Hello,

We build case-packing cells for small food and parts packers, who choose them from our catalogue. Our packers still lift the cases by hand; with a gripper, each makes a load of up to 20 kg. We need a ceiling-hung, two-arm planar delta picking robot that moves them across a belt and turns them. We expect 150 robots a year.

The working span is 1300 mm. Across all of it the tool face must reach from 1100 to 1350 mm below our beam. With 20 kg it should reach 4 m/s by mid-span from a standing start at either end. Cases measure up to 400 x 300 mm, with their centre of gravity up to 150 mm below the tool face. They must stay level, turn one full turn each way at 400 degrees/s or faster, and land within 0.5 mm. The belt keeps running during a pick and may drag the case with 100 N, square to the robot's travel.

In motion the robot, without its load, must stay within 1650 mm across. It may be 700 mm deep, connectors included but not their cables, and weigh 85 kg.

Our beam is 280 mm wide. It has two rows of M12 screws, 244 mm apart, at 0, 72, 352 and 422 mm along the beam, and 10 mm dowels in one row at 36 and 387 mm. Our grippers fit ISO 9409-1-31.5-7-M5 and need one 6 mm air or vacuum line.

The cell offers three-phase 400 V for 5.4 kW of motors, and has its own control cabinet and guard. The hall is dry but dusty, with occasional splashes: IP54. The robot runs two shifts.

If power fails, the load must stay up. If someone frees an arm by hand, its fall must be caught. Motors and moving cables must be replaceable with the robot hanging.

Regards,
Product manager, packing cells

The designer's answer:

**What the cell asks of the linkage**

1. **Load cases.** Reaching 4 m/s in 650 mm takes 4²/(2 x 0.65) = 12.3 m/s². The 20 kg load then pushes sideways with 246 N. Its centre of gravity lies 188 mm under the platform's pivots, so it tips the platform with 46 N m. With the platform and the lower halves of the rods, about 29 kg moves.

2. **Two arms in one plane.** A gantry would carry its lifting motor and slide along with every case. A three-arm delta with elbows 600 mm from its centre would be 600 + 300 = 900 mm deep, over the 700 allowed. Two arms keep both large motors on the frame, and the belt supplies the third direction.

3. **500 mm arms and 1000 mm forearms.** The shoulders stand 200 mm apart and the platform pivots 140 mm. Over the span, with the pivots 800 to 1100 mm under the shoulders, the arms stay between 24 degrees up and 77 down; the range is 25 up and 80 down. Arms of 450 and 900 mm would swing to 95 degrees at the brief's far lower corner, with the pivots 1077 mm under the shoulders, where the levelling rod would have under 40 mm of lever.

**Keeping the case level and in plane**

4. **Two parallelograms in series.** A tilt motor would add mass and wiring on the platform. Instead, a bell crank at each elbow passes the frame's attitude to the platform through two rods. Its top pin is 54 mm outward and 192.5 mm up. Straight up, its lever would shrink to 33 mm with the arm 80 degrees down; leaning outward leaves 87 mm. The lower rods keep at least 59 mm. If one chain takes everything, its rods carry 46/0.059 = 780 N and 46/0.087 = 530 N.

5. **Braced twin forearms.** Each forearm has two carbon tubes, 28 mm across and 170 mm apart. Ball-jointed rods alone would let the platform sway across the plane. Two screwed webs make each pair a stiff ladder, which takes the belt's drag.

6. **Arms as closed boxes.** Each is milled from 6061, 50 mm thick, with three rear pockets under a bonded 3 mm cover, for stiffness in torsion. The drive's 450 N m limit gives 900 N at the elbow and about 12 MPa at the first pocket, so stiffness governs.

**Torque at the three driven axes**

7. **Shoulders.** At the span's end one arm carries nearly everything: 1.08 x 285 N x 0.5 m = 154 N m, or about 180 with its own weight. An 8 N m, 3000 rpm servo through 32 to 1 gives 235 N m after losses, and 560 degrees/s. A ratio of 16 would give only 118 N m. I estimate a peak of 300 to 350 N m in motion, against the reducer's 450. Eleven M6 screws hold each arm by friction: 11 x 10 kN x 0.15 x 31.5 mm = 520 N m. The reducer's taper roller bearings carry the arm; their tilting load must still be checked against the maker's limit.

8. **Flange.** Counted as all case, 400 x 300 mm, the 20 kg have 0.42 kg m². Reaching 400 degrees/s in a quarter turn takes about 7 N m. The 400 W servo and 40 to 1 reducer give 45 N m and 450 degrees/s. The reducer's bearing sets the size: 246 N x 0.18 m = 44 N m of tilt, against 125 allowed. Gravity doesn't turn this axis, so it has no brake.

9. **Brakes and buffers.** Each shoulder brake holds 12 x 32 = 384 N m. Four polyurethane buffers stand one degree beyond the range. Each is sized for a loaded arm's fall of 110 J. That doesn't cover the worst place: from the span's upper corner the load can drop about 0.63 m, and 29 x 9.81 x 0.63 = 180 J. The arm's own 26 N m, from 22 degrees up to 81 down, adds 26 x (0.37 + 0.99) = 35 J, which makes 215 J. The buffers leave 105 J of it, which a motor with shorted windings must take out on the way: over 103 degrees, or 1.8 rad, an average of 58 N m at the arm and 1.8 N m at the motor. So with its drive off, a brake can be freed only at a hand switch in the cabinet, one for each shoulder. It takes the drive's torque off, then shorts the motor's windings, and only then feeds the brake; the short itself needs no power. A shorted motor brakes with at most half the torque that its short-circuit current stands for. I order motors with at least 12 A, twice the rated 6 A, which gives 2 x 8/2 = 8 N m. The falling load turns the motor with no more than 180/32 = 5.6 N m, so the arm should sink slowly onto its buffer. In a stop at speed the windings stay open: with the brake's 12 N m, those 8 would put 20 x 32 = 640 N m on the reducer, over its 450.

**A frame that can be serviced while hanging**

10. **One drive carrier.** Both reducers sit in one 25 mm plate, so their seats are bored together. The arms swing in a 60 mm slot between it and the front plate. Motors stand behind, reached through the back panel and rear cover.

11. **Wiring.** Open contacts lie in a gasketed box at the front. Fixed leads cross the slot in two ducts. Two flange-motor leads and the air hose run in one corrugated conduit behind the left arm, with loops of 60 mm bend radius. It unplugs at a bracket as one harness. Two fans blow filtered air over the drives.

**How the pieces are made at 150 robots a year**

- Frame plates, arms, cranks, clamps, stop blocks, adapters and platform: milled 6061, without moulds or dies. Pockets have 9 mm corners.
- Elbow shafts: turned and ground 42CrMo4. The drive's 450 N m at the forearm's shortest lever, 0.396 m, is 1.14 kN; half of it at each ball puts about 30 MPa in the 20 mm neck.
- Sleeves, studs, pins, spacers and washers: turned.
- Covers and brackets: 2 mm 5052, laser-cut and bent; webs, arm covers and connector plate: laser-cut.
- Bought: servos, reducers, lined rod ends, carbon tubes, crank bearings, buffers, fans, connectors, conduit fittings and fasteners.

**Order of assembly**

1. Join carrier, ribs and top plate; add reducers, adapters and motors.
2. Press each arm's dowel on the bench, away from the reducer's bearings. Close the arms and screw them on.
3. Hang the right upper rod; fit ducts and front plate with the left upper rod.
4. Slide in the stop blocks and pin them from the front.
5. Fit elbow shafts, cranks and lock nuts.
6. Hang the rear forearm rods, the built platform and the front rods; screw on the webs.
7. Fit the lower rods. Level the flange with one, then turn the other until it enters freely.
8. Wire, fit the conduit, close the rear, set the encoder zeros with gauge pins and fit the front cover.

**Check against the brief**

- Span and height: met; 1300 mm across, tool face 1073 to 1373 mm below the beam.
- 20 kg: met for holding; 180 N m against 235. Two-shift motor heating is to be tested.
- Two-shift life: not shown; to be worked out for reducers, lined rod ends and moving leads before release.
- 4 m/s: the shoulders allow over 7 m/s at mid-span; the run-up with 20 kg is to be tested.
- Turning: met; 360 degrees each way at 450 degrees/s.
- Level case: held by geometry; deflection is to be tested.
- Landing within 0.5 mm: to be tested. One arc minute of reducer backlash, the most I will accept, gives up to 0.35 mm. Flange backlash, rod-end play and wind-up come on top and must be added up.
- 100 N belt drag: sway to be tested.
- Width in motion: met, 1480 mm. Depth: met, about 593 mm.
- Mass: met, 77 kg as the sum of the pieces, under 85. Weigh the first robot.
- Beam, tool flange and air line: met; eight M12 threads and two 10 mm dowel holes at the beam's spacings, seven M5 on 31.5 mm, one 6 mm hose to the platform.
- Power: met for 5.4 kW, 2 x 2.5 + 0.4, and for the shoulders' 400 V. The flange motor's drive gives 200 V; the buyer must say whether the cabinet has 230 V for it or needs a transformer.
- Power failure: met for holding; 384 N m of brake against 180. How far the load sinks in a stop from full speed is to be tested.
- Falling arm: to be tested. Towards the span's ends up to 215 J exceed the 110 J that the buffers are sized for, and the shorted motor must take out the rest, with 8 N m against the load's 5.6. Before release, a freed arm's fall must be tested with 20 kg from the span's upper corner, and the lower stop block, its pins and the arms checked for the buffers' force.
- IP54: to be tested. The covers lap without gaskets and rely on the sealed box, sealed drives and fan pressure.
- Hanging service: met for motors and moving harness. With the load off, a gauge pin holds the arm while its motor is away; the harness unplugs at both ends.

Three more points stay open. The buffers won't stop a full-speed runaway, so the controller must watch braking distance behind the cell's guard; I must ask the buyer whether both are fit for that. The second levelling chain overconstrains the platform, so its length must be set with care, and the force from a wrong length calculated. The tool's hose has no rotary union and must coil through both turns; its coil has yet to be laid out with the gripper.

design.py (build123d, millimetres) builds the pieces and their assembly, and ends with product, the parts list, where each made piece names the folder of its shop programs. Its other words: bodies: what moves as one, the first standing still; joins: how the copies of a body hold; joints: a tree, each at 0 in the pose drawn; loops: pins that close a linkage; couples: gears, screws, belts and cables; cables: drawn only; order: each copy with the way it comes from, and how far; show: about six seconds of the product at work; stands: false if it is held, hung or bolted down; mounted: what a wall, door or bench holds; carries: the load of its use; yearly: how many are made in a year; spec: the ratings, loads, sizes and flows of such a product; drives: what moves each axis; tools: tool points with their payload. Part 1 of 4:

FILE: design.py
"""Ceiling-hung two-arm planar delta picker: 1300 mm span, 20 kg, two shoulder axes and a turning flange."""

import math
from types import SimpleNamespace as Sizes
from typing import NamedTuple

from build123d import *


# ---------------------------------------------------------------- linkage
SHOULDER_X = 100
ARM = 500
FOREARM = 1000
PIVOT_X = 70  # forearm pivots from the middle of the platform
CRANK_OUT, CRANK_UP = 54, 192.5  # crank's top pin from the elbow, and each anchor pin from its shoulder
LEVEL_UP = 63  # lower levelling rod's pins over elbow and platform pivots
TWIN_Y = 85  # each forearm tube from the working plane
SLOT_Y = 30  # carrier, front plate and cranks from the working plane
RAISED, LOWERED = 25, 80  # shoulder range from level
OVERTRAVEL = 1  # from the ends of the range to the buffers
ELBOW_X = SHOULDER_X + ARM
DROP = math.sqrt(FOREARM**2 - (ELBOW_X - PIVOT_X) ** 2)

# ---------------------------------------------------------------- shop sizes
LEAD_IN = 0.5
H7 = 0.02  # a seat over its nominal size
G6 = 0.01  # a journal under its nominal size
PRESS = 0.02  # a dowel's tight hole under its nominal size; the m6 dowel adds 0.004 to 0.018
PITCH = {3: 0.5, 4: 0.7, 5: 0.8, 6: 1, 8: 1.25, 10: 1.5, 12: 1.75, 16: 2}
CLEAR = {4: 4.5, 5: 5.5, 6: 6.6, 10: 11}
COUNTERBORE = {4: (7.5, 4.5), 5: (9.5, 11), 6: (11, 7), 10: (18, 11)}  # across, deep
BOTH = (-1, 1)


class Holes(NamedTuple):
    """Like holes. Each place is a mouth, with z out of the metal; kind is drill, flat, tap, ream or bore."""

    places: list
    d: float
    depth: float
    kind: str = "drill"
    through: bool = False
    fine: float = 0

    @property
    def pitch(self):
        return self.fine or PITCH[self.d]

    @property
    def pilot(self):
        """Diameter and depth of the drill that goes before a tap or a reamer."""
        if self.kind == "tap":
            return round(self.d - self.pitch + 0.01, 1), self.depth + (0 if self.through else math.ceil(2 * self.pitch))
        return math.floor(2 * self.d - 0.5) / 2 if self.d > 13 else round(self.d - 0.2, 1), self.depth + (0 if self.through else 0.5)


def facing(point, way):
    return Plane(origin=point, z_dir=way).location


def up(z, spots):
    return [Pos(x, y, z) for x, y in spots]


def down(z, spots):
    return [Pos(x, y, z) * Rot(180, 0, 0) for x, y in spots]


def lifted(places, by):
    return [place * Pos(0, 0, by) for place in places]


def bolt_circle(d, count, start=0, centre=(0, 0)):
    turns = [math.radians(start + 360 * k / count) for k in range(count)]
    return [(centre[0] + d / 2 * math.cos(t), centre[1] + d / 2 * math.sin(t)) for t in turns]


def sunk(places, thread, through):
    """Counterbore and clearance hole of a cap screw."""
    across, deep = COUNTERBORE[thread]
    return Holes(places, across, deep, "flat"), Holes(lifted(places, -deep), CLEAR[thread], through - deep, through=True)


# ---------------------------------------------------------------- housing (x across, y up from the shoulders, z to the front)
HOUSING_X, HOUSING_TOP, HOUSING_BOTTOM, HOUSING_CORNER = 200, 210, -110, 80
FRONT_Y, REAR_Y = -100, 390
SHEET, BEND_R = 2, 2
CORNER_GAP = 0.3
COVER_PLAY, COVER_HOLE, SEAM = 0.3, 6.5, 0.5  # room for paint and for the scatter of the bends
SIDE_SCREWS, BOTTOM_SCREWS, TOP_SCREWS = (10, 90, 170), (-90, 0, 90), (-174, 174)
CEILING = 235
TOP_W, TOP_T = 280, CEILING - HOUSING_TOP + SHEET
PLATE_TOP = HOUSING_TOP - SHEET
TAB_X = TOP_W / 2 - 9  # the covers' top tabs lap under the top plate
CARRIER_T, FRONT_PLATE_T, PLATE_CORNER_R = 25, 12, 4
CARRIER_Y, FRONT_PLATE_Y = SLOT_Y + CARRIER_T / 2, -SLOT_Y - FRONT_PLATE_T / 2
POCKET_R = 9


def housing_outline(inset=0, play=0):
    """The covers' outline moved in by inset, and by play as well at the sides and underneath."""
    x, top, bottom = HOUSING_X - inset - play, HOUSING_TOP - inset, HOUSING_BOTTOM + inset + play
    corner = HOUSING_CORNER - (inset + play) * (2 - math.sqrt(2))
    return [(-x, top), (-x, bottom + corner), (corner - x, bottom), (x - corner, bottom), (x, bottom + corner), (x, top)]


def rim(inset, z, sides=SIDE_SCREWS, bottom=BOTTOM_SCREWS, play=0):
    """The cover screws' places round the housing."""
    return [
        *[facing((s * (HOUSING_X - inset - play), y, z), (s, 0, 0)) for s in BOTH for y in sides],
        *[facing((x, HOUSING_BOTTOM + inset + play, z), (0, -1, 0)) for x in bottom],
        *[facing((x, HOUSING_TOP - inset, z), (0, 1, 0)) for x in TOP_SCREWS],
    ]


# Connectors: size 10B bulkhead housings, fixing holes 83 x 32, cut-out 65 x 35
SOCKET_X, SOCKET_UP = 37.5, 174
SOCKET_W, SOCKET_L, SOCKET_FLANGE_L, SOCKET_FLANGE_T, SOCKET_H = 43, 73, 93, 4, 28
SOCKET_CUTOUT, SOCKET_FIXING = (35, 65), (32, 83)
HOOD_H, HOOD_CROWN, HOOD_ENTRY_D, HOOD_ENTRY_H = 48, 22, 31, 10
LEVER_T, LEVER_PLAY, LEVER_REACH, PEG_D, PEG_L = 2, 0.4, 51, 6, 1
PEGS = [(-14, 14), (14, 36)]  # the lever's pivot on the housing, and its catch on the hood
LEVER_EYE_D, LEVER_EYE_H = 10, 1.5
CODING_AT, CODING_D, CODING_L, CODING_THREAD, CODING_FOOT = (13.5, 28.5), 5, 12, 3, 5  # in the inserts' corners
CODING_SEATS = {"housing": SOCKET_H, "hood": SOCKET_H + 16}
PANEL_W, PANEL_BOTTOM, PANEL_T, PANEL_R = 155, 90, 6, 3
PANEL_SCREW_X, PANEL_SCREW_LOW, PANEL_SCREW_HIGH = 67, 100, 222
GASKET_T, GASKET_SQUEEZED = 1.5, 1.25
AIR_UP, AIR_THREAD, AIR_AF, HOSE_D = 115, 14, 17, 6
SOCKETS = [(s * SOCKET_X, SOCKET_UP) for s in BOTH]
SOCKET_SCREWS = [(x + i * SOCKET_FIXING[0] / 2, y + k * SOCKET_FIXING[1] / 2) for x, y in SOCKETS for i in BOTH for k in BOTH]
PANEL_SCREWS = [(s * PANEL_SCREW_X, y) for y in (PANEL_SCREW_LOW, PANEL_SCREW_HIGH) for s in BOTH]
SOCKET_THREADS = Holes(up(PANEL_T, SOCKET_SCREWS), 4, PANEL_T, "tap", True)
AIR_INLET_THREAD = Holes(up(PANEL_T, [(0, AIR_UP)]), AIR_THREAD, PANEL_T, "tap", True, fine=1)

# ---------------------------------------------------------------- drives (z from the reducer's mounting face to the motor)
# Shoulders: 130 frame servo (pilot 110, bolt circle 145, shaft 22) on a size 110 flange reducer
BIG_MOTOR = Sizes(side=130, corner=165, relief=44, flange=12, length=200, pilot=110, pilot_h=5, pcd=145, screw=8, hole=9, shaft=22, shaft_l=55,
                  journal=25, bearing=(52, 15), bearings=(2, 128), stator=(116, 72, 30, 120), brake=(100, 148, 172), encoder=(50, 178, 190))
BIG_GEAR = Sizes(ratios=(8, 4), nose=110, nose_l=27, flange=145, flange_z=(0, 10), body=115, length=70, spigot=80, spigot_h=4, pcd=135, screw=5, start=22.5,
                 output=80, face=-33, room=100, seal=(-27, -19), bearings=((-17, -3), (6, 20)), ring=90, stages=(22, 41, 56), neck=30, neck_bearing=47,
                 hub=52, hub_z=(76, 108), clamp=(17.5, 100, 7), clamp_screw=6, back_pcd=95, back_screw=6)
BIG_ADAPTER = Sizes(length=45, waist=115, waist_l=19, plug=12, cord=2, groove=(114, 2.7, 1.5))
# Flange axis: 60 frame servo (pilot 50, bolt circle 70, shaft 14) on a size 64 flange reducer
SMALL_MOTOR = Sizes(side=60, corner=80, relief=20, flange=7, length=126, pilot=50, pilot_h=3, pcd=70, screw=5, hole=5.5, shaft=14, shaft_l=30,
                    journal=15, bearing=(35, 11), bearings=(2, 88), stator=(52, 30, 22, 80), brake=None, encoder=(38, 105, 116))
SMALL_GEAR = Sizes(ratios=(8, 5), nose=64, nose_l=20, flange=86, flange_z=(-4, 0), body=64, length=61, spigot=32, spigot_h=3, pcd=79, screw=4, start=0,
                   output=40, face=-23, room=55, seal=(-19, -14), bearings=((-13, -3), (10, 20)), ring=48, stages=(22, 38, 50), neck=17, neck_bearing=28,
                   hub=30, hub_z=(66, 95), clamp=(10, 88, 3), clamp_screw=4, back_pcd=42, back_screw=4)
SMALL_ADAPTER = Sizes(length=39, waist=54, waist_l=18, plug=10, cord=1.5, groove=(53, 2, 1.15))
RUNNING = 0.05  # between the turning and the standing parts of a bought unit
BIG_PLUGS = [(-22, 130, 26), (22, 170, 20)]  # power and encoder: across the motor, along it, diameter
BIG_PLUG_UP, BIG_PLUG_L, BIG_PLUG_THREAD = 17, 45, 10
SMALL_PLUGS = [(58, 17, 15), (106, 12, 9)]  # power and encoder: along the motor, long, high
SMALL_PLUG_W = 26
ENCODER_CAP_L, ENCODER_CAP_SEAM, ENCODER_CAP_FLUTE = 16, 0.5, (6, 2)


def adapter_holes(adapter, gear, motor):
    floor = adapter.length - motor.pilot_h - 0.5
    across, along, _ = gear.clamp
    return Sizes(
        recess=Holes(up(adapter.length, [(0, 0)]), motor.pilot + H7, adapter.length - floor, "bore"),
        bore=Holes(up(floor, [(0, 0)]), gear.spigot + H7, floor, "bore", True),
        reducer=sunk(up(floor, bolt_circle(gear.back_pcd, 4)), gear.back_screw, floor),
        motor=Holes(up(adapter.length, bolt_circle(motor.pcd, 4, 45)), motor.screw, adapter.length - adapter.waist_l, "tap", True),
        key=Holes([facing((across, motor.side / 2, along - gear.length), (0, 1, 0))], adapter.plug, adapter.plug + 2, "tap"),
        way=Holes([facing((across, motor.side / 2, along - gear.length), (0, 1, 0))], round(adapter.plug - PITCH[adapter.plug] + 0.01, 1),
                  motor.side / 2 - gear.spigot / 4),
    )


BIG_ADAPTER_HOLES = adapter_holes(BIG_ADAPTER, BIG_GEAR, BIG_MOTOR)
SMALL_ADAPTER_HOLES = adapter_holes(SMALL_ADAPTER, SMALL_GEAR, SMALL_MOTOR)

# ---------------------------------------------------------------- rods
LARGE = Sizes(bore=16, ball=28.6, wide=21, eye=40, eye_t=15, shank=64, thread_l=28, neck=22, af=22, hex_l=8, nut=14.8,
              stud=(42, 85), tail=14, sleeve=(90, 152), sleeve_d=34, seat=108, tube=28, pin=5, pin_l=32, pin_at=99, washer=(24, 10.5, 4), screw=10)
SMALL = Sizes(bore=12, ball=22.2, wide=16, eye=33, eye_t=12, shank=50, thread_l=22, neck=17.5, af=19, hex_l=6.5, nut=6,
              stud=(32, 60), tail=10, sleeve=(64, 114), sleeve_d=28, seat=80, tube=22, pin=4, pin_l=26, pin_at=72, washer=(19, 8.4, 3), screw=8)
TUBE_WALL, GLUE_GAP = 2, 0.1  # the glue line round tubes and studs
PIN_PLAY = 0.5  # of a cross pin in its stud, which the epoxy fills
TUBE_PLAY = 1  # at each end of a tube, so that the bonding jig sets the length
NIP = 0.5  # a journal is this much shorter than its ball, so that the washer clamps the ball

# Levelling pin (z from the face that it is screwed to)
PIN_SPIGOT_L, PIN_FLANGE_D, PIN_FLANGE_T, PIN_NECK_D, PIN_SHOULDER, PIN_PCD = 10, 32, 4, 15, 11, 24
PIN_END = PIN_SHOULDER + SMALL.wide - NIP
PIN_BALL = PIN_SHOULDER + SMALL.wide / 2
PIN_SCREWS = bolt_circle(PIN_PCD, 4, 45)
PIN_THREAD = Holes(up(PIN_END, [(0, 0)]), SMALL.screw, 11, "tap")
PIN_HOLES = Holes(up(PIN_FLANGE_T, PIN_SCREWS), CLEAR[4], PIN_FLANGE_T, through=True)


def pin_seat(places, depth, through=True):
    """The pilot hole and four threads of a levelling pin."""
    return (Holes(places, SMALL.bore + H7, depth, "ream", through),
            Holes([place * Pos(x, y) for place in places for x, y in PIN_SCREWS], 4, depth, "tap", through))


# Forearm braces (clamp: x outward from the working space, y to the twin tube, z along the tube)
BRACES, BRACE_PITCH = (300, 700), 115  # middles of the webs from the elbow, and the clamps' spacing at each
CLAMP_W, CLAMP_L, CLAMP_EDGE = 45, 25, 1.5
CLAMP_HALF, CLAMP_R, CLAMP_LUG, CLAMP_JAW, CLAMP_FILLET, CLAMP_SLIT = 19, 6, 41, 8, 4.5, 2
CLAMP_SCREW_Y, CLAMP_SCREW_PITCH = 33, 13
WEB_T = 8
WEB_FACE = CLAMP_W / 2 - WEB_T
WEB_L, WEB_W = BRACE_PITCH + CLAMP_L, 2 * (TWIN_Y - 24)
WEB_BAR, WEB_PAD, WEB_WAIST, WEB_R = 12, 20, 9, 4
CLAMP_BORE = Holes(up(CLAMP_L / 2, [(0, 0)]), LARGE.tube + 0.05, CLAMP_L, "bore", True)
CLAMP_HOLES = Holes([facing((WEB_FACE, CLAMP_SCREW_Y, s * CLAMP_SCREW_PITCH / 2), (1, 0, 0)) for s in BOTH], CLEAR[5], WEB_FACE + CLAMP_JAW, through=True)
CLAMP_THREAD = Holes([facing((0, -CLAMP_HALF, 0), (0, -1, 0))], 4, CLAMP_HALF - LARGE.tube / 2 + 0.5, "tap", True)
WEB_SCREWS = [(i * BRACE_PITCH / 2 + j * CLAMP_SCREW_PITCH / 2, k * (TWIN_Y - CLAMP_SCREW_Y)) for i in BOTH for j in BOTH for k in BOTH]
WEB_THREADS = Holes(up(WEB_T, WEB_SCREWS + [(s * BRACE_PITCH / 2, 0) for s in BOTH]), 5, WEB_T, "tap", True)

# ---------------------------------------------------------------- upper arm (x to the elbow, z to the rear)
ARM_HUB_R, ARM_TIP_R, ARM_EDGE = 50, 30, 1
ARM_ROOT = HOUSING_X - SHOULDER_X  # the edges run parallel this far, to meet the buffers squarely
ARM_T, ARM_WALL, ARM_FLOOR = 50, 6, 4
ARM_BAYS, ARM_RIBS = [(104, 220), (230, 345), (355, 456)], (98, 225, 350, 463)  # pockets, and the metal between them
ARM_COVER_T, ARM_STEP, ARM_SCREW_IN = 3, (92, 470), 16
ARM_WELL_D, ARM_WEB, ARM_CORE_D, ARM_PCD, ARM_DOWEL, ARM_DOWEL_L = 80, 20, 40, 63, 6, 24
ZERO_AT, ZERO_PIN = 80, 8  # a gauge pin through arm and frame holds the arm level, for zeroing and for a motor change
ARM_SEAT = ARM_T / 2 - (SLOT_Y + CARRIER_T + BIG_GEAR.face)  # the reducer's output stands this deep in the arm
ARM_SEAT_Z = ARM_T / 2 - ARM_SEAT
ARM_STEP_Z = ARM_T / 2 - ARM_COVER_T
ARM_TAPER = math.asin((ARM_HUB_R - ARM_TIP_R) / (ARM - ARM_ROOT))
ELBOW_D = 25


def arm_half_width(x):
    return (ARM_HUB_R - (x - ARM_ROOT) * math.sin(ARM_TAPER)) / math.cos(ARM_TAPER)


ARM_BOLTS = bolt_circle(ARM_PCD, 12)
ARM_CLIP_X = ARM_RIBS[2]
ARM_COVER_SCREWS = [(ARM_CLIP_X, 0)] + [(x, s * round(arm_half_width(x) - ARM_SCREW_IN)) for x in ARM_RIBS for s in BOTH]
ARM_PILOT = Holes(up(ARM_T / 2, [(0, 0)]), BIG_GEAR.output + H7, ARM_SEAT, "bore")
ARM_ELBOW = Holes(up(ARM_T / 2, [(ARM, 0)]), ELBOW_D + H7, ARM_T, "bore", True)
ARM_SCREW_HOLES = Holes(up(ARM_SEAT_Z, ARM_BOLTS[1:]), CLEAR[6], ARM_WEB, through=True)
ARM_DOWEL_HOLE = Holes(up(ARM_SEAT_Z, ARM_BOLTS[:1]), ARM_DOWEL - PRESS, ARM_WEB, "ream", True)
ARM_ZERO_HOLE = Holes(up(ARM_T / 2, [(ZERO_AT, 0)]), ZERO_PIN + H7, ARM_T, "ream", True)
ARM_COVER_THREADS = Holes(up(ARM_STEP_Z, ARM_COVER_SCREWS), 4, 11, "tap")

# ---------------------------------------------------------------- crank and elbow (x inward, y up, z away from the arm)
CRANK_HUB_R, CRANK_EYE_R, CRANK_BAND, CRANK_TIE, CRANK_RING_R, CRANK_WINDOW_R = 29, 17.5, 25, 28, 38, 10
CRANK_T, CRANK_HUB_L, CRANK_BOSS, CRANK_LIP, CRANK_LIP_D = 15, 20, 3, 2, 42
CRANK_HUB_D = 2 * CRANK_HUB_R - 1
BEARING_D, BEARING_W, BEARING_RACE, BEARING_SEAL_D, BEARING_SEAL_T = 47, 16, 32, 41, 1  # 3005-2RS
BEARING_Z = CRANK_LIP - CRANK_BOSS
CIRCLIP_T, CIRCLIP_GROOVE, CIRCLIP_SLOT, CIRCLIP_B, CIRCLIP_LUG, CIRCLIP_GAP = 1.75, 49.5, 1.85, 4.4, 6.4, 7.3  # DIN 472
CIRCLIP_Z = BEARING_Z + BEARING_W
CRANK_TOP, CRANK_INNER = (-CRANK_OUT, CRANK_UP), (PIVOT_X, LEVEL_UP)
CRANK_SEAT = Holes(up(CRANK_HUB_L, [(0, 0)]), BEARING_D, CRANK_HUB_L - BEARING_Z, "bore")
CRANK_TOP_SEAT = pin_seat(down(0, [CRANK_TOP]), CRANK_T)
CRANK_INNER_SEAT = pin_seat(up(CRANK_T, [CRANK_INNER]), CRANK_T)
SPACER_D, SPACER_L = 31, SLOT_Y + BEARING_Z - ARM_T / 2
LOCK_NUT_D, LOCK_NUT_T, LOCK_NUT_PITCH = 38, 9, 1.5  # KMK5
LOCK_NUT_Z = SLOT_Y + CIRCLIP_Z + SPACER_L
BALL_FACE = TWIN_Y - LARGE.wide / 2
SHAFT_END = BALL_FACE + LARGE.wide - NIP
COLLAR_D, COLLAR_L, COLLAR_AF, COLLAR_RIM, SHAFT_NECK_D = 30, 14, 27, 3, 20
ELBOW_THREAD, THREAD_RUN_OUT = (LOCK_NUT_Z - 2, LOCK_NUT_Z + LOCK_NUT_T + 1), 3
ELBOW_JOURNAL, ELBOW_SEAT = LARGE.bore - G6, ELBOW_D + G6 / 2  # ground to g6 and k5
SHAFT_THREADS = Holes([*up(SHAFT_END, [(0, 0)]), *down(-SHAFT_END, [(0, 0)])], LARGE.screw, 14.5, "tap")

# ---------------------------------------------------------------- platform (z up from the pivots)
PLATFORM_T, PLATFORM_FLAT = 30, 41
EAR_X, EAR_STEP, EAR_FILLET, EAR_NECK = 33, 46, 10, 18
EAR_Y, EAR_T, LUG_IN, LUG_OUT, LUG_ROOT = SLOT_Y + CRANK_T, 10, 35, 70, 50
LUG_X = PIVOT_X - PLATFORM_T / 2
LUG_SPACER_D, LUG_SPACER_L, LUG_TUBE_PLAY = 21, BALL_FACE - LUG_OUT, 0.04
GAUGE_AT = (36, 36)  # a gauge in this hole and in the flange's dowel hole zeroes the flange
PLATFORM_SEAT = Holes(down(-PLATFORM_T / 2, [(0, 0)]), SMALL_GEAR.body + H7, PLATFORM_T, "bore", True)
PLATFORM_THREADS = Holes(down(-PLATFORM_T / 2, bolt_circle(SMALL_GEAR.pcd, 8)), SMALL_GEAR.screw, 10, "tap")
LUG_HOLES = Holes([facing((s * PIVOT_X, -LUG_OUT, 0), (0, -1, 0)) for s in BOTH], LARGE.bore + H7, 2 * LUG_OUT, "ream", True)
EAR_PLACES = [Plane((0, s * EAR_Y, LEVEL_UP), (1, 0, 0), (0, s, 0)).location for s in BOTH]
FRONT_EAR_SEAT, REAR_EAR_SEAT = (pin_seat([place], EAR_T) for place in EAR_PLACES)

# The tool bolts to the reducer's output flange, ISO 9409-1-31.5-7-M5: blind threads, a 20 H7 recess and a 5 H7 dowel hole
FLANGE_PCD, FLANGE_RECESS, FLANGE_RECESS_L, FLANGE_DOWEL, FLANGE_DOWEL_L = 31.5, 20, 4, 5, 6
FLANGE_DOWEL_AT, *FLANGE_BOLTS = bolt_circle(FLANGE_PCD, 8, -45)
PLATFORM_GAUGE_HOLE = Holes(down(-PLATFORM_T / 2, [GAUGE_AT]), FLANGE_DOWEL + H7, 8, "ream")
HEIGHT = DROP + PLATFORM_T / 2 - SMALL_GEAR.face  # shoulder axes over the tool face

# ---------------------------------------------------------------- conduit of the moving harness: NW17, with M25 fittings
CONDUIT_D, CONDUIT_BORE, CONDUIT_R = 21.2, 16.8, 60
CLIP_D, CLIP_W, CLIP_L, CLIP_UP, CLIP_BASE, CLIP_MOUTH = 21, 28, 20, 17, 3.5, 15
GLAND_THREAD, GLAND_PITCH, GLAND_THREAD_L, GLAND_NECK, GLAND_BEND, GLAND_SOCKET_D, GLAND_SOCKET_L = 25, 1.5, 10, 6, 24, 29, 24
GLAND_TURN = 45  # leads the bow away from the cover
POST_D, POST_L, POST_STUD_L, POST_STUD_IN = 18, TWIN_Y + CLAMP_HALF - ARM_T / 2, 20, 9
POST_THREADS = Holes([*up(POST_L, [(0, 0)]), *down(0, [(0, 0)])], 4, 11, "tap")
POST_KEY_HOLE = Holes([facing((0, -POST_D / 2, POST_L / 2), (0, -1, 0))], 5, POST_D, through=True)  # for a tommy bar
PANEL_PLAY = 0.2  # of a fitting's thread in a bracket
YOKE_W, YOKE_L, YOKE_H, YOKE_DROP = 68, 62, 38, 14  # the conduit bracket, a channel on the platform's back
YOKE_UP, YOKE_SCREW_X, YOKE_GLAND_X, YOKE_AIR_X = 8, 19, 15, -22
YOKE_THREADS = Holes([facing((s * YOKE_SCREW_X, EAR_Y, YOKE_UP), (0, 1, 0)) for s in BOTH], 5, 10, "tap")
YOKE_HOLES = Holes([facing((s * YOKE_SCREW_X, 0, YOKE_DROP + YOKE_UP), (0, -1, 0)) for s in BOTH], CLEAR[5], SHEET)
YOKE_GLAND, YOKE_AIR = (Holes([facing((x, YOKE_L, YOKE_DROP + YOKE_UP), (0, 1, 0))], d + PANEL_PLAY, SHEET)
                        for x, d in ((YOKE_GLAND_X, GLAND_THREAD), (YOKE_AIR_X, AIR_THREAD)))

# ---------------------------------------------------------------- frame inside the covers
RIB_X, RIB_T, RIB_L, RIB_H, RIB_TOE, RIB_BAND = 120, 15, 200, 120, 26, 15
RIB_TOP_SCREWS, RIB_FOOT_SCREWS = (35, 105, 175), (36, 72)
CARRIER_SCREWS, CARRIER_DOWELS, FRONT_PLATE_SCREWS, DOWEL_D = (-120, -78, 0, 78, 120), (-99, 99), (-66, -14, 14, 66), 8
DUCT_UP, DUCT_D, DUCT_BORE, DUCT_SPIGOT, DUCT_SPIGOT_L = 168, 50, 40, 46, 5
ACCESS_D, ACCESS_PLUG = 80, 10  # to the arms' screws, and to the upper rods' inner screws
FRONT_DEPTH, BACK_DEPTH, BACK_SCREW_Z = -SLOT_Y - FRONT_Y, 24, 15
BOX_DEPTH, BOX_WALL, BOX_CORNER, BOX_SCREW_UP, EARTH_AT = FRONT_DEPTH - FRONT_PLATE_T, 8, 16, (112, 170), (-25, 120)
REAR_L = REAR_Y - SLOT_Y
CLINCH_HOLE = 6.4
CARRIER_BACK = SLOT_Y + CARRIER_T
GLAND_UP, GLAND_Y, GLAND_SLOT = 35, 118, 33
BRACKET_L, BRACKET_BELOW, BRACKET_SHELF, BRACKET_DEPTH, BRACKET_SCREW_IN, BRACKET_SCREWS = 110, 25, 103, 48, 14, (-9, 35)  # heights over the gland
SHELF_IN, SHELF_PITCH, COUPLING_D, COUPLING_THREAD, COUPLING_H, COUPLING_NUT = 32, 28, 20, 17, 14, 3  # where the moving harness is plugged in
DUCTS = [(s * SOCKET_X, DUCT_UP) for s in BOTH]
SHOULDERS = [(s * SHOULDER_X, 0) for s in BOTH]
BOX_SCREWS = [(s * (PANEL_W - BOX_WALL) / 2, y) for s in BOTH for y in BOX_SCREW_UP]
FANS, FAN_SIDE, FAN_T, FAN_PITCH, FAN_FLANGE, FAN_HOLE, FAN_PLUG = [(s * 90, 135) for s in BOTH], 120, 25, 105, 4, 114, 12
FAN_SCREWS = [(i * FAN_PITCH / 2, k * FAN_PITCH / 2) for i in BOTH for k in BOTH]
OUTLETS, VENT_L, VENT_W = [(s * 56, 135) for s in BOTH], 110, 8  # in the floor under the reducers: across, and behind the working plane
VENTS = [(x + row, REAR_Y - y) for x, y in OUTLETS for row in range(-36, 37, 12)]
FILTER_MAT, FAN_FILTER_T = (124, 96, 8), 8
ANCHOR_X = SHOULDER_X + CRANK_OUT

# A runaway at full speed is the controller's to stop: it watches the braking distance to the ends of the range, and drops the brakes on a fault.
BUFFER_D, BUFFER_L, BUFFER_STUD, BUFFER_STUD_L = 50, 30, 10, 16
UPPER_BUFFER_AT, LOWER_BUFFER_AT = 48, 70  # along the arm's solid root; the upper one keeps clear of the upper rod
STOP_L, UPPER_STOP_W, UPPER_STOP_T, LOWER_STOP_W = 2 * SLOT_Y - 0.04, 56, 26, 52
UPPER_STOP_PINS, LOWER_STOP_PINS = [(s * 16, UPPER_STOP_T / 2) for s in BOTH], [(s * 17, -68) for s in BOTH]
STOP_PIN_D, STOP_PIN_L, STOP_PIN_THREAD, STOP_PIN_THREAD_L, STOP_PIN_PLAY = 12, 80, 10, 16, 0.1  # shoulder screws, ISO 7379
STOP_PIN_SEAT = STOP_PIN_L - FRONT_PLATE_T - 2 * SLOT_Y + 0.5


def buffer_seat(side, angle, along):
    """Where a buffer stands that meets the arm's edge once the arm has risen by angle; y points away from the arm."""
    away = math.copysign(1, angle)
    foot = Vector(along, away * (ARM_HUB_R + BUFFER_L)).rotate(Axis.Z, angle)
    return Location((side * (SHOULDER_X + foot.X), foot.Y), side * (angle + 90 - 90 * away))


def spot_on(seat, x, y):
    return tuple((seat * Pos(x, y)).position)[:2]


UPPER_SEATS = [buffer_seat(s, RAISED + OVERTRAVEL, UPPER_BUFFER_AT) for s in BOTH]
LOWER_SEATS = [buffer_seat(s, -LOWERED - OVERTRAVEL, LOWER_BUFFER_AT) for s in BOTH]
STOPS = [spot_on(seat, *pin) for seat in UPPER_SEATS for pin in UPPER_STOP_PINS] + LOWER_STOP_PINS
UPPER_STOP_HOLES, LOWER_STOP_HOLES = (Holes(up(STOP_L / 2, pins), STOP_PIN_D + STOP_PIN_PLAY, STOP_L, "ream", True)
                                      for pins in (UPPER_STOP_PINS, LOWER_STOP_PINS))
UPPER_STOP_THREAD = Holes([facing((0, 0, 0), (0, -1, 0))], BUFFER_STUD, BUFFER_STUD_L + 2.5, "tap")
LOWER_STOP_THREADS = UPPER_STOP_THREAD._replace(places=[seat * UPPER_STOP_THREAD.places[0] for seat in LOWER_SEATS])


def top_edge(xs, z):
    return [facing((x, PLATE_TOP, z), (0, 1, 0)) for x in xs]


TOP_POCKET_DEPTH, TOP_POCKETS = 21, [(-66, 66, -80, -50), (-98, 98, -14, 22), (-98, 98, 64, 206), (-98, 98, 216, 360)]
REBATE, REBATE_END, DOWEL_SLOT = SHEET + SEAM, -20, 10
CEILING_X = 122
CEILING_THREADS = Holes(up(TOP_T, [(s * CEILING_X, y) for s in BOTH for y in (-72, 0, 280, 350)]), 12, TOP_T, "tap", True)
CEILING_DOWELS = Holes(up(TOP_T, [(CEILING_X, -36), (CEILING_X, 315)]), 10 + H7, 15, "ream")
TOP_CARRIER_HOLES = sunk(up(TOP_T, [(x, CARRIER_Y) for x in CARRIER_SCREWS]), 10, TOP_T)
TOP_RIB_SPOTS = [(s * RIB_X, SLOT_Y + CARRIER_T + y) for s in BOTH for y in RIB_TOP_SCREWS]
TOP_M6_HOLES = sunk(up(TOP_T, TOP_RIB_SPOTS + [(x, FRONT_PLATE_Y) for x in FRONT_PLATE_SCREWS]), 6, TOP_T)
TOP_DOWEL = Holes(down(0, [(CARRIER_DOWELS[0], CARRIER_Y)]), DOWEL_D + H7, 12, "ream")  # the other dowel stands in a slot
TOP_PANEL_THREADS = Holes([facing((x, FRONT_Y, y - PLATE_TOP), (0, -1, 0)) for x, y in PANEL_SCREWS[2:]], 5, 11, "tap")

CARRIER_POCKET_DEPTH, CARRIER_POCKETS = 18, [(-74, 74, 82, 136), (140, 180, 88, 170), (-180, -140, 88, 170)]
CARRIER_SEATS = Holes(down(0, SHOULDERS), BIG_GEAR.nose + H7, CARRIER_T, "bore", True)
CARRIER_THREADS = Holes(down(0, [p for c in SHOULDERS for p in bolt_circle(BIG_GEAR.pcd, 8, BIG_GEAR.start, c)]), BIG_GEAR.screw, 12, "tap")
CARRIER_STOPS = Holes(up(CARRIER_T, STOPS), STOP_PIN_D + STOP_PIN_PLAY, STOP_PIN_SEAT, "ream")
CARRIER_STOP_THREADS = Holes(down(0, STOPS), STOP_PIN_THREAD, CARRIER_T - STOP_PIN_SEAT, "tap", True)
ZERO_SPOTS = [(s * (SHOULDER_X + ZERO_AT), 0) for s in BOTH]
CARRIER_ZERO_HOLES = Holes(up(CARRIER_T, ZERO_SPOTS), ZERO_PIN + H7, 16, "ream")
CARRIER_ACCESS = Holes(down(0, [(-ANCHOR_X, CRANK_UP)]), ACCESS_PLUG, CARRIER_T, "tap", True)
PLATE_X = HOUSING_X - SHEET - COVER_PLAY
CARRIER_BRACKET = Holes(down(0, [(BRACKET_SCREW_IN - PLATE_X, GLAND_UP + y) for y in BRACKET_SCREWS]), 5, 12, "tap")
CARRIER_RIB_HOLES = sunk(up(CARRIER_T, [(s * RIB_X, PLATE_TOP - y) for s in BOTH for y in RIB_FOOT_SCREWS]), 6, CARRIER_T)
CARRIER_ANCHOR = pin_seat(up(CARRIER_T, [(ANCHOR_X, CRANK_UP)]), 12, through=False)
CARRIER_DUCT_SEATS = Holes(up(CARRIER_T, DUCTS), DUCT_SPIGOT + 0.1, DUCT_SPIGOT_L + 0.5, "bore")
CARRIER_TOP_THREADS = Holes(top_edge(CARRIER_SCREWS, CARRIER_T / 2), 10, 22, "tap")
CARRIER_TOP_DOWELS = Holes(top_edge(CARRIER_DOWELS, CARRIER_T / 2), DOWEL_D - PRESS, 14, "ream")
CARRIER_RIM = Holes(rim(SHEET, CARRIER_T / 2, play=COVER_PLAY), 5, 12, "tap")

FRONT_POCKET_DEPTH, FRONT_POCKET_RIM, FRONT_POCKET_BOTTOM, FRONT_POCKET_TOP, FRONT_POCKET_RIB = 8, 30, -56, 74, 24
FRONT_STOPS = Holes(down(0, STOPS), STOP_PIN_D + 2 * STOP_PIN_PLAY, FRONT_PLATE_T, "ream", True)
FRONT_ZERO_HOLES = Holes(down(0, ZERO_SPOTS), ZERO_PIN + 2, FRONT_PLATE_T, through=True)
FRONT_BOX_HOLES = sunk(down(0, BOX_SCREWS), 4, FRONT_PLATE_T)
FRONT_ACCESS = Holes(up(FRONT_PLATE_T, [(ANCHOR_X, CRANK_UP)]), ACCESS_PLUG, FRONT_PLATE_T, "tap", True)
FRONT_ANCHOR = pin_seat(down(0, [(-ANCHOR_X, CRANK_UP)]), FRONT_PLATE_T)
FRONT_DUCT_SEATS = Holes(down(0, DUCTS), CARRIER_DUCT_SEATS.d, CARRIER_DUCT_SEATS.depth, "bore")
FRONT_EARTH = Holes(up(FRONT_PLATE_T, [EARTH_AT]), 5, FRONT_PLATE_T, "tap", True)
FRONT_TOP_THREADS = Holes(top_edge(FRONT_PLATE_SCREWS, FRONT_PLATE_T / 2), 6, 17, "tap")
FRONT_RIM = Holes(rim(SHEET, FRONT_PLATE_T / 2, play=COVER_PLAY), 5, 12, "tap")

RIB_TOP_THREADS = Holes([facing((x, 0, 0), (0, 1, 0)) for x in RIB_TOP_SCREWS], 6, 17, "tap")
RIB_FOOT_THREADS = Holes([facing((0, -y, 0), (-1, 0, 0)) for y in RIB_FOOT_SCREWS], 6, 14, "tap")

BOX_THREADS = Holes(down(0, BOX_SCREWS), 4, 10, "tap")
BOX_PANEL_THREADS = Holes(up(BOX_DEPTH, PANEL_SCREWS[:2]), 5, 11, "tap")

BACK_SIDES, BACK_BOTTOM = SIDE_SCREWS[::2], BOTTOM_SCREWS[::2]
FRONT_COVER_HOLES = Holes(rim(0, FRONT_PLATE_Y - FRONT_Y), COVER_HOLE, SHEET)
REAR_COVER_HOLES = Holes(rim(0, REAR_Y - CARRIER_Y) + rim(0, BACK_SCREW_Z, BACK_SIDES, BACK_BOTTOM), COVER_HOLE, SHEET)
GLAND_SLOT_END = Holes([facing((-HOUSING_X, GLAND_UP, REAR_Y - GLAND_Y), (-1, 0, 0))], GLAND_SLOT, SHEET)
BACK_NUTS = Holes(rim(SHEET + COVER_PLAY, BACK_SCREW_Z, BACK_SIDES, BACK_BOTTOM), CLINCH_HOLE, SHEET)
BACK_INLETS = Holes(up(SHEET, FANS), FAN_HOLE, SHEET)
BACK_FAN_HOLES = Holes(up(SHEET, [(x + dx, y + dy) for x, y in FANS for dx, dy in FAN_SCREWS]), CLEAR[4], SHEET)
BRACKET_GLAND = Holes(down(0, [(GLAND_Y - CARRIER_BACK, 0)]), GLAND_THREAD + PANEL_PLAY, SHEET)
BRACKET_HOLES = Holes([facing((0, y, BRACKET_SCREW_IN), (-1, 0, 0)) for y in BRACKET_SCREWS], CLEAR[5], SHEET)
SHELF = [facing((GLAND_Y - CARRIER_BACK + k * SHELF_PITCH, BRACKET_SHELF, SHELF_IN), (0, 1, 0)) for k in (-1, 0, 1)]  # air, power, encoder
BRACKET_AIR, BRACKET_COUPLINGS = Holes(SHELF[:1], AIR_THREAD + PANEL_PLAY, SHEET), Holes(SHELF[1:], COUPLING_THREAD + PANEL_PLAY, SHEET)

POWER_D, SIGNAL_D, EARTH_D, FAN_LEAD_D = 11, 7, 4, 4  # shoulder leads, earth wire and fan leads
FLANGE_POWER_D, FLANGE_SIGNAL_D = 7, 6
# Each line's place in its duct, across and up, and its diameter
IN_POWER_DUCT = {"left": (-9, -5, POWER_D), "right": (9, -5, POWER_D), "flange": (0, 11, FLANGE_POWER_D)}
IN_SIGNAL_DUCT = {"left": (-11, 3, SIGNAL_D), "right": (5, -11, SIGNAL_D), "flange": (-2, 12, FLANGE_SIGNAL_D), "air": (-7, -9, HOSE_D),
                  "left fan": (8, 9, FAN_LEAD_D), "right fan": (12, 0, FAN_LEAD_D)}

BELOW = (Align.CENTER, Align.CENTER, Align.MAX)
ABOVE = (Align.CENTER, Align.CENTER, Align.MIN)


# ================================================================ features that many pieces share
def sink(*groups):
    """Cuts holes into the part that is being built. Seats and reamed holes get a lead-in."""
    for holes in groups:
        with Locations(*holes.places):
            Cylinder(holes.d / 2, holes.depth, align=BELOW, mode=Mode.SUBTRACT)
            if holes.kind in ("tap", "ream") and not holes.through:
                Cylinder(holes.pilot[0] / 2, holes.pilot[1], align=BELOW, mode=Mode.SUBTRACT)
            if holes.kind in ("ream", "bore"):
                Cone(holes.d / 2, holes.d / 2 + LEAD_IN, LEAD_IN, align=BELOW, mode=Mode.SUBTRACT)


def disc(d, z0, z1, mode=Mode.ADD, spots=((0, 0),)):
    with Locations(*up(z0, spots)):
        Cylinder(d / 2, z1 - z0, align=ABOVE, mode=mode)


def revolved(profile, mode=Mode.ADD):
    """Turns a list of (diameter, z) about Z."""
    with BuildSketch(Plane.XZ) as section:
        Polygon(*anticlockwise([(d / 2, z) for d, z in profile]), align=None)
    revolve(section.sketch, Axis.Z, mode=mode)


def anticlockwise(points):
    area = sum(a[0] * b[1] - b[0] * a[1] for a, b in zip(points, points[1:] + points[:1]))
    return points if area > 0 else points[::-1]


def rounded(points, radius, plane=Plane.XY):
    with BuildSketch(plane) as sketch:
        Polygon(*anticlockwise(points), align=None)
        fillet(sketch.vertices(), radius)
    return sketch.sketch


def oblong(x0, x1, y0, y1):
    return [(x0, y0), (x1, y0), (x1, y1), (x0, y1)]


def inset(points, widths):
    """A convex anticlockwise outline with each edge moved in by its width."""
    lines = []
    for a, b, width in zip(points, points[1:] + points[:1], widths):
        way = (Vector(b) - Vector(a)).normalized()
        lines.append((Vector(a) + Vector(-way.Y, way.X) * width, way))
    corners = [p + u * ((q - p).cross(v).Z / u.cross(v).Z) for (p, u), (q, v) in zip(lines[-1:] + lines, lines)]
    return [(c.X, c.Y) for c in corners]


def tangents(circles):
    """The straight edges of the outline round anticlockwise (centre, radius) circles."""
    edges = []
    for (a, ra), (b, rb) in zip(circles, circles[1:] + circles[:1]):
        span = Vector(b) - Vector(a)
        out = span.normalized().rotate(Axis.Z, math.degrees(math.asin((ra - rb) / span.length)) - 90)
        edges.append((Vector(a) + out * ra, Vector(b) + out * rb))
    return edges


def belt(circles, plane=Plane.XY):
    edges = tangents(circles)
    with BuildSketch(plane) as sketch:
        with BuildLine():
            for (start, end), (following, _) in zip(edges, edges[1:] + edges[:1]):
                Line(start, end)
                TangentArc(end, following, tangent=end - start)
        make_face()
    return sketch.sketch


def ring(outside, bore, z0, z1, edge=0):
    with BuildPart() as part:
        disc(outside, z0, z1)
        disc(bore, z0, z1, Mode.SUBTRACT)
        if edge:
            chamfer(part.edges().filter_by(GeomType.CIRCLE), edge)
    return part.part


def hexagon(across_flats, z0, z1, mode=Mode.ADD):
    with BuildSketch(Plane.XY.offset(z0)) as sketch:
        RegularPolygon(across_flats / 2, 6, major_radius=False)
    extrude(sketch.sketch, z1 - z0, mode=mode)


# ================================================================ frame
def top_plate_land():
    """What the rebates for the covers' tabs leave of the underside."""
    half = [(PANEL_W / 2, FRONT_Y), (PANEL_W / 2, REBATE_END), (TAB_X - SEAM, REBATE_END), (TAB_X - SEAM, REAR_Y)]
    with BuildSketch() as land:
        Polygon(*half, *[(-x, y) for x, y in half[::-1]], align=None)
        fillet(land.vertices().filter_by(lambda v: (abs(v.X), v.Y) == half[1]), POCKET_R)
    return land.sketch


def dowel_slot():
    with BuildSketch() as slot:
        with Locations((CARRIER_DOWELS[1], CARRIER_Y)):
            SlotOverall(DOWEL_SLOT, TOP_DOWEL.d)
    return slot.sketch


def make_top_plate():
    """Hangs under a beam no wider than itself, which leaves the covers' top screws free: eight M12 threads and two 10 H7 dowel holes"""
    with BuildPart() as plate:
        with BuildSketch(Plane.XY.offset(REBATE)):
            Polygon(*oblong(-TOP_W / 2, TOP_W / 2, FRONT_Y, REAR_Y), align=None)
        extrude(amount=TOP_T - REBATE)
        extrude(top_plate_land(), REBATE)
        for pocket in TOP_POCKETS:
            extrude(rounded(oblong(*pocket), POCKET_R), TOP_POCKET_DEPTH, mode=Mode.SUBTRACT)
        extrude(dowel_slot(), TOP_DOWEL.depth, mode=Mode.SUBTRACT)
        sink(CEILING_THREADS, CEILING_DOWELS, *TOP_CARRIER_HOLES, *TOP_M6_HOLES, TOP_DOWEL, TOP_PANEL_THREADS)
    return plate.part


def make_carrier():
    with BuildPart() as plate:
        extrude(rounded(housing_outline(SHEET, COVER_PLAY), PLATE_CORNER_R), CARRIER_T)
        for pocket in CARRIER_POCKETS:
            extrude(rounded(oblong(*pocket), POCKET_R), CARRIER_POCKET_DEPTH, mode=Mode.SUBTRACT)
        disc(DUCT_BORE, 0, CARRIER_T, Mode.SUBTRACT, DUCTS)
        sink(CARRIER_SEATS, CARRIER_THREADS, CARRIER_STOPS, CARRIER_STOP_THREADS, CARRIER_ZERO_HOLES, *CARRIER_RIB_HOLES, *CARRIER_ANCHOR, CARRIER_DUCT_SEATS)
        sink(CARRIER_ACCESS, CARRIER_BRACKET, CARRIER_TOP_THREADS, CARRIER_TOP_DOWELS, CARRIER_RIM)
    return plate.part


def make_front_plate():
    with BuildPart() as plate:
        extrude(rounded(housing_outline(SHEET, COVER_PLAY), PLATE_CORNER_R), FRONT_PLATE_T)
        foot, knee = housing_outline(FRONT_POCKET_RIM)[3:5]
        heel = (foot[0] + FRONT_POCKET_BOTTOM - foot[1], FRONT_POCKET_BOTTOM)
        half = [(FRONT_POCKET_RIB / 2, FRONT_POCKET_BOTTOM), heel, knee, (knee[0], FRONT_POCKET_TOP), (FRONT_POCKET_RIB / 2, FRONT_POCKET_TOP)]
        for side in BOTH:
            pocket = rounded([(side * x, y) for x, y in half], POCKET_R, Plane.XY.offset(FRONT_PLATE_T))
            extrude(pocket, -FRONT_POCKET_DEPTH, mode=Mode.SUBTRACT)
        disc(DUCT_BORE, 0, FRONT_PLATE_T, Mode.SUBTRACT, DUCTS)
        disc(ACCESS_D, 0, FRONT_PLATE_T, Mode.SUBTRACT, SHOULDERS)
        sink(*FRONT_ANCHOR, FRONT_STOPS, FRONT_ZERO_HOLES, FRONT_ACCESS, FRONT_DUCT_SEATS)
        sink(*FRONT_BOX_HOLES, FRONT_EARTH, FRONT_TOP_THREADS, FRONT_RIM)
    return plate.part


def make_rib():
    with BuildPart() as rib:
        with BuildSketch():
            Polygon((0, 0), (0, -RIB_H), (RIB_TOE, -RIB_H), (RIB_L, -RIB_TOE), (RIB_L, 0), align=None)
        extrude(amount=RIB_T / 2, both=True)
        window = inset([(RIB_TOE, -RIB_TOE), (RIB_TOE, -RIB_H), (RIB_L, -RIB_TOE)], (0, RIB_BAND, 0))
        extrude(rounded(window, POCKET_R), RIB_T / 2, both=True, mode=Mode.SUBTRACT)
        sink(RIB_TOP_THREADS, RIB_FOOT_THREADS)
    return rib.part


def stop_block(corners, pins, threads):
    """Slides out of the arm slot with its buffers once its two pins are drawn from the front"""
    with BuildPart() as block:
        with BuildSketch():
            Polygon(*anticlockwise(corners), align=None)
            chamfer(vertices(), 2 * LEAD_IN)
        extrude(amount=STOP_L / 2, both=True)
        sink(pins, threads)
    return block.part


def make_upper_stop():
    return stop_block(oblong(-UPPER_STOP_W / 2, UPPER_STOP_W / 2, 0, UPPER_STOP_T), UPPER_STOP_HOLES, UPPER_STOP_THREAD)


def make_lower_stop():
    return stop_block([spot_on(seat, s * LOWER_STOP_W / 2, 0) for seat in LOWER_SEATS for s in BOTH], LOWER_STOP_HOLES, LOWER_STOP_THREADS)


def box_hollow(top):
    x, floor = PANEL_W / 2 - BOX_WALL, PANEL_BOTTOM + BOX_WALL
    half = [(x - BOX_CORNER, floor), (x, floor + BOX_CORNER), (x, top)]
    return rounded(half + [(-a, b) for a, b in half[::-1]], POCKET_R)


def box_outline():
    with BuildSketch() as outline:
        Polygon(*oblong(-PANEL_W / 2, PANEL_W / 2, PANEL_BOTTOM, PLATE_TOP), align=None)
        fillet(outline.vertices().group_by(Axis.Y)[0], PANEL_R)
    return outline.sketch


def make_connector_box():
    """With front plate, top plate and connector plate it shuts the inserts' wiring and the earth lug in, apart from the covers"""
    with BuildPart() as box:
        extrude(box_outline(), BOX_DEPTH)
        extrude(box_hollow(PLATE_TOP + POCKET_R), BOX_DEPTH, mode=Mode.SUBTRACT)
        sink(BOX_THREADS, BOX_PANEL_THREADS)
    return box.part

def duct_profile():
    end = SLOT_Y + DUCT_SPIGOT_L
    return [(DUCT_SPIGOT - 2 * LEAD_IN, end), (DUCT_SPIGOT, end - LEAD_IN), (DUCT_SPIGOT, SLOT_Y), (DUCT_D, SLOT_Y)]


def make_duct():
    """Carries leads across the arm slot and spaces the front plate from the carrier"""
    half = [(DUCT_BORE, SLOT_Y + DUCT_SPIGOT_L), *duct_profile()]
    with BuildPart() as duct:
        revolved(half + [(d, -z) for d, z in half[::-1]])
    return duct.part


def motor_outline(motor, z):
    with BuildSketch(Plane.XY.offset(z)) as sketch:
        Rectangle(motor.side, motor.side)
        Circle(motor.corner / 2, mode=Mode.INTERSECT)
    return sketch.sketch


def motor_adapter(adapter, motor, holes):
    inside, wide, deep = adapter.groove
    with BuildPart() as part:
        disc(adapter.waist, 0, adapter.waist_l)
        extrude(motor_outline(motor, adapter.waist_l), adapter.length - adapter.waist_l)
        revolved(oblong(inside, inside + 2 * wide, adapter.length - deep, adapter.length), Mode.SUBTRACT)
        sink(holes.recess, holes.bore, *holes.reducer, holes.motor, holes.way, holes.key)
    return part.part


def make_shoulder_adapter():
    return motor_adapter(BIG_ADAPTER, BIG_MOTOR, BIG_ADAPTER_HOLES)


def make_flange_adapter():
    return motor_adapter(SMALL_ADAPTER, SMALL_MOTOR, SMALL_ADAPTER_HOLES)


# ================================================================ covers
def tray_flanges(floor, notch=0):
    """Each flange of a tray: the ends of its bend, and how far its leg reaches past them to close the corners."""
    square, blunt = (BEND_R * math.tan(math.radians(turn / 2)) - CORNER_GAP for turn in (90, 45))
    reach = [square, blunt, blunt, blunt, blunt, square]
    corners = [Vector(p) for p in floor]
    flanges = [(corners[k], corners[k + 1], reach[k], reach[k + 1]) for k in range(5)]
    if not notch:
        return flanges + [(corners[5], corners[0], square, square)]
    top = corners[0].Y
    return flanges + [(corners[5], Vector(notch, top), square, 0), (Vector(-notch, top), corners[0], 0, square)]


def bend_up(flanges, depth):
    outer = BEND_R + SHEET
    for start, end, before, after in flanges:
        way, length = (end - start).normalized(), (end - start).length
        across = Plane(start, x_dir=(way.Y, -way.X, 0), z_dir=-way)
        with BuildSketch(across) as bend:
            with Locations((0, outer)):
                Circle(outer)
                Circle(BEND_R, mode=Mode.SUBTRACT)
            Rectangle(outer, outer, align=Align.MIN, mode=Mode.INTERSECT)
        extrude(bend.sketch, -length)
        with BuildSketch(across.offset(before)) as leg:
            Polygon(*oblong(BEND_R, outer, outer, depth), align=None)
        extrude(leg.sketch, -(before + length + after))


NOTCH_X = PANEL_W / 2 + SEAM
FRONT_FLOOR, BACK_FLOOR = housing_outline(BEND_R + SHEET), housing_outline(BEND_R + 2 * SHEET + COVER_PLAY)
FRONT_FLANGES, BACK_FLANGES = tray_flanges(FRONT_FLOOR, NOTCH_X), tray_flanges(BACK_FLOOR)


def front_cover_face():
    """The flat face, notched round the connector box, so that it comes off with the connectors wired and plugged in."""
    half = [(NOTCH_X, FRONT_FLOOR[0][1]), (NOTCH_X, PANEL_BOTTOM - SEAM)]
    return FRONT_FLOOR + half + [(-x, y) for x, y in half[::-1]]


def make_front_cover():
    with BuildPart() as cover:
        with BuildSketch():
            Polygon(*front_cover_face(), align=None)
        extrude(amount=SHEET)
        bend_up(FRONT_FLANGES, FRONT_DEPTH)
        sink(FRONT_COVER_HOLES)
    return cover.part


def make_rear_cover():
    """Slides off to the rear; its slot leaves the conduit where it is, and the cooling air goes out through its floor"""
    with BuildPart() as cover:
        with BuildSketch():
            add(rounded(housing_outline(), BEND_R + SHEET))
            add(rounded(housing_outline(SHEET), BEND_R), mode=Mode.SUBTRACT)
            with Locations((0, HOUSING_TOP)):
                Rectangle(2 * TAB_X, 4 * SHEET, mode=Mode.SUBTRACT)
        extrude(amount=REAR_L)
        with BuildSketch(Plane.XZ.offset(-HOUSING_BOTTOM)):
            with Locations(*VENTS):
                SlotOverall(VENT_L, VENT_W, rotation=90)
        extrude(amount=-SHEET, mode=Mode.SUBTRACT)
        sink(REAR_COVER_HOLES, GLAND_SLOT_END)
        with Locations(GLAND_SLOT_END.places[0].position):
            Box(2 * SHEET, GLAND_SLOT, REAR_L, align=ABOVE, mode=Mode.SUBTRACT)
    return cover.part


BEND = BEND_R + SHEET
BRACKET_FLOOR = oblong(BEND, BRACKET_L, -BRACKET_BELOW, BRACKET_SHELF - BEND)
BRACKET_FOOT = [(Vector(BEND, BRACKET_SCREWS[1] + BRACKET_SCREW_IN), Vector(BRACKET_FLOOR[0]), 0, 0)]
BRACKET_TOP = [(Vector(BRACKET_FLOOR[2]), Vector(BRACKET_FLOOR[3]), 0, 0)]
BRACKET_FOOT_DEPTH = 24
YOKE_FLOOR = oblong(-YOKE_W / 2, YOKE_W / 2, BEND, YOKE_L - BEND)
YOKE_FLANGES = [(Vector(YOKE_FLOOR[k]), Vector(YOKE_FLOOR[k + 1]), 0, 0) for k in (0, 2)]


def make_gland_bracket():
    """Stands on the carrier's back, behind the rear cover's slot; the harness unplugs under its shelf and slides out of its notch"""
    with BuildPart() as bracket:
        with BuildSketch():
            Polygon(*BRACKET_FLOOR, align=None)
            with Locations(BRACKET_GLAND.places[0].position):
                Rectangle(BRACKET_L, BRACKET_GLAND.d, align=(Align.MIN, Align.CENTER), mode=Mode.SUBTRACT)
        extrude(amount=SHEET)
        bend_up(BRACKET_FOOT, BRACKET_FOOT_DEPTH)
        bend_up(BRACKET_TOP, BRACKET_DEPTH)
        sink(BRACKET_GLAND, BRACKET_HOLES, BRACKET_AIR, BRACKET_COUPLINGS)
    return bracket.part


def make_conduit_bracket():
    """Holds the conduit's end in an open notch, and the tool's air outlet behind and above the tool's sweep"""
    with BuildPart() as bracket:
        with BuildSketch():
            Polygon(*YOKE_FLOOR, align=None)
        extrude(amount=SHEET)
        bend_up(YOKE_FLANGES, YOKE_H)
        sink(YOKE_HOLES, YOKE_GLAND, YOKE_AIR)
        with Locations(YOKE_GLAND.places[0].position):
            Box(YOKE_GLAND.d, 2 * SHEET, YOKE_H, align=ABOVE, mode=Mode.SUBTRACT)
    return bracket.part


def make_back_panel():
    """Comes off to reach the motors' plugs; its two fans blow filtered air forward over motors and reducers"""
    with BuildPart() as panel:
        with BuildSketch():
            Polygon(*BACK_FLOOR, align=None)
        extrude(amount=SHEET)
        bend_up(BACK_FLANGES, BACK_DEPTH)
        sink(BACK_NUTS, BACK_INLETS, BACK_FAN_HOLES)
    return panel.part


def panel_face():
    with BuildSketch() as face:
        add(rounded(oblong(-PANEL_W / 2, PANEL_W / 2, PANEL_BOTTOM, CEILING), PANEL_R))
        with Locations(*PANEL_SCREWS):
            Circle(CLEAR[5] / 2, mode=Mode.SUBTRACT)
    return face.sketch


def connector_face():
    with BuildSketch() as face:
        add(panel_face())
        with Locations(*SOCKETS):
            RectangleRounded(*SOCKET_CUTOUT, PANEL_R, mode=Mode.SUBTRACT)
    return face.sketch


def make_connector_plate():
    with BuildPart() as plate:
        extrude(connector_face(), PANEL_T)
        sink(SOCKET_THREADS, AIR_INLET_THREAD)
    return plate.part


def make_gasket():
    with BuildPart() as gasket:
        with BuildSketch():
            add(panel_face())
            add(box_hollow(PLATE_TOP), mode=Mode.SUBTRACT)
        extrude(amount=GASKET_T)
    return gasket.part


# ================================================================ arms, cranks and elbows
def arm_strip(x0, x1, wall):
    """A length of the arm's taper, less a wall on each edge."""
    h0, h1 = arm_half_width(x0) - wall, arm_half_width(x1) - wall
    return [(x0, -h0), (x1, -h1), (x1, h1), (x0, h0)]


def make_upper_arm():
    """Three pockets, open to the rear; its cover closes them to a box, which is stiff in torsion."""
    with BuildPart() as arm:
        with BuildSketch():
            add(belt([((ARM_ROOT, 0), ARM_HUB_R), ((ARM, 0), ARM_TIP_R)]))
            SlotCenterPoint((ARM_ROOT / 2, 0), (0, 0), 2 * ARM_HUB_R)
        extrude(amount=ARM_T / 2, both=True)
        chamfer(arm.edges().group_by(Axis.Z)[0], ARM_EDGE)
        with BuildSketch(Plane.XY.offset(ARM_STEP_Z)):
            Polygon(*oblong(*ARM_STEP, -ARM_HUB_R, ARM_HUB_R), align=None)
        extrude(amount=ARM_COVER_T, mode=Mode.SUBTRACT)
        for bay in ARM_BAYS:
            extrude(rounded(arm_strip(*bay, ARM_WALL), POCKET_R, Plane.XY.offset(ARM_T / 2)), ARM_FLOOR - ARM_T, mode=Mode.SUBTRACT)
        disc(ARM_WELL_D, -ARM_T / 2, ARM_SEAT_Z - ARM_WEB, Mode.SUBTRACT)
        disc(ARM_CORE_D, -ARM_T / 2, ARM_T / 2, Mode.SUBTRACT)
        sink(ARM_PILOT, ARM_ELBOW, ARM_SCREW_HOLES, ARM_DOWEL_HOLE, ARM_ZERO_HOLE, ARM_COVER_THREADS)
    return arm.part


def arm_cover_face():
    with BuildSketch() as face:
        add(rounded(arm_strip(ARM_STEP[0] + SEAM, ARM_STEP[1] - SEAM, SEAM), PANEL_R))
        with Locations(*ARM_COVER_SCREWS):
            Circle(CLEAR[4] / 2, mode=Mode.SUBTRACT)
    return face.sketch


def make_arm_cover():
    """Bonded on the arm's walls and ribs, and screwed down"""
    with BuildPart() as cover:
        extrude(arm_cover_face(), ARM_COVER_T)
    return cover.part


def make_clip_post():
    """Holds the arm's clip in line with the forearm's, so that the conduit's loop swings clear of the elbow's rod end"""
    with BuildPart() as post:
        disc(POST_D, 0, POST_L)
        chamfer(post.edges().filter_by(GeomType.CIRCLE), LEAD_IN)
        sink(POST_THREADS, POST_KEY_HOLE)
    return post.part


def make_crank():
    bosses = [((0, 0), CRANK_HUB_R), (CRANK_INNER, CRANK_EYE_R), (CRANK_TOP, CRANK_EYE_R)]
    sides = [(p.X, p.Y) for edge in tangents(bosses) for p in edge]
    with BuildPart() as crank:
        extrude(belt(bosses), CRANK_T)
        with BuildSketch():
            add(belt(bosses))
            for start, end, band in zip(sides[::2], sides[1::2], (CRANK_TIE, CRANK_BAND, CRANK_BAND)):
                way = Vector(end) - Vector(start)
                with Locations(Location(start, math.degrees(math.atan2(way.Y, way.X)))):
                    Rectangle(ARM, 2 * band, mode=Mode.SUBTRACT)
            Circle(CRANK_RING_R, mode=Mode.SUBTRACT)
            fillet(vertices(), CRANK_WINDOW_R)
        extrude(amount=CRANK_T, mode=Mode.SUBTRACT)
        disc(CRANK_HUB_D, -CRANK_BOSS, CRANK_HUB_L)
        disc(CRANK_LIP_D, -CRANK_BOSS, BEARING_Z, Mode.SUBTRACT)
        disc(CIRCLIP_GROOVE, CIRCLIP_Z, CIRCLIP_Z + CIRCLIP_SLOT, Mode.SUBTRACT)
        sink(CRANK_SEAT, *CRANK_TOP_SEAT, *CRANK_INNER_SEAT)
    return crank.part
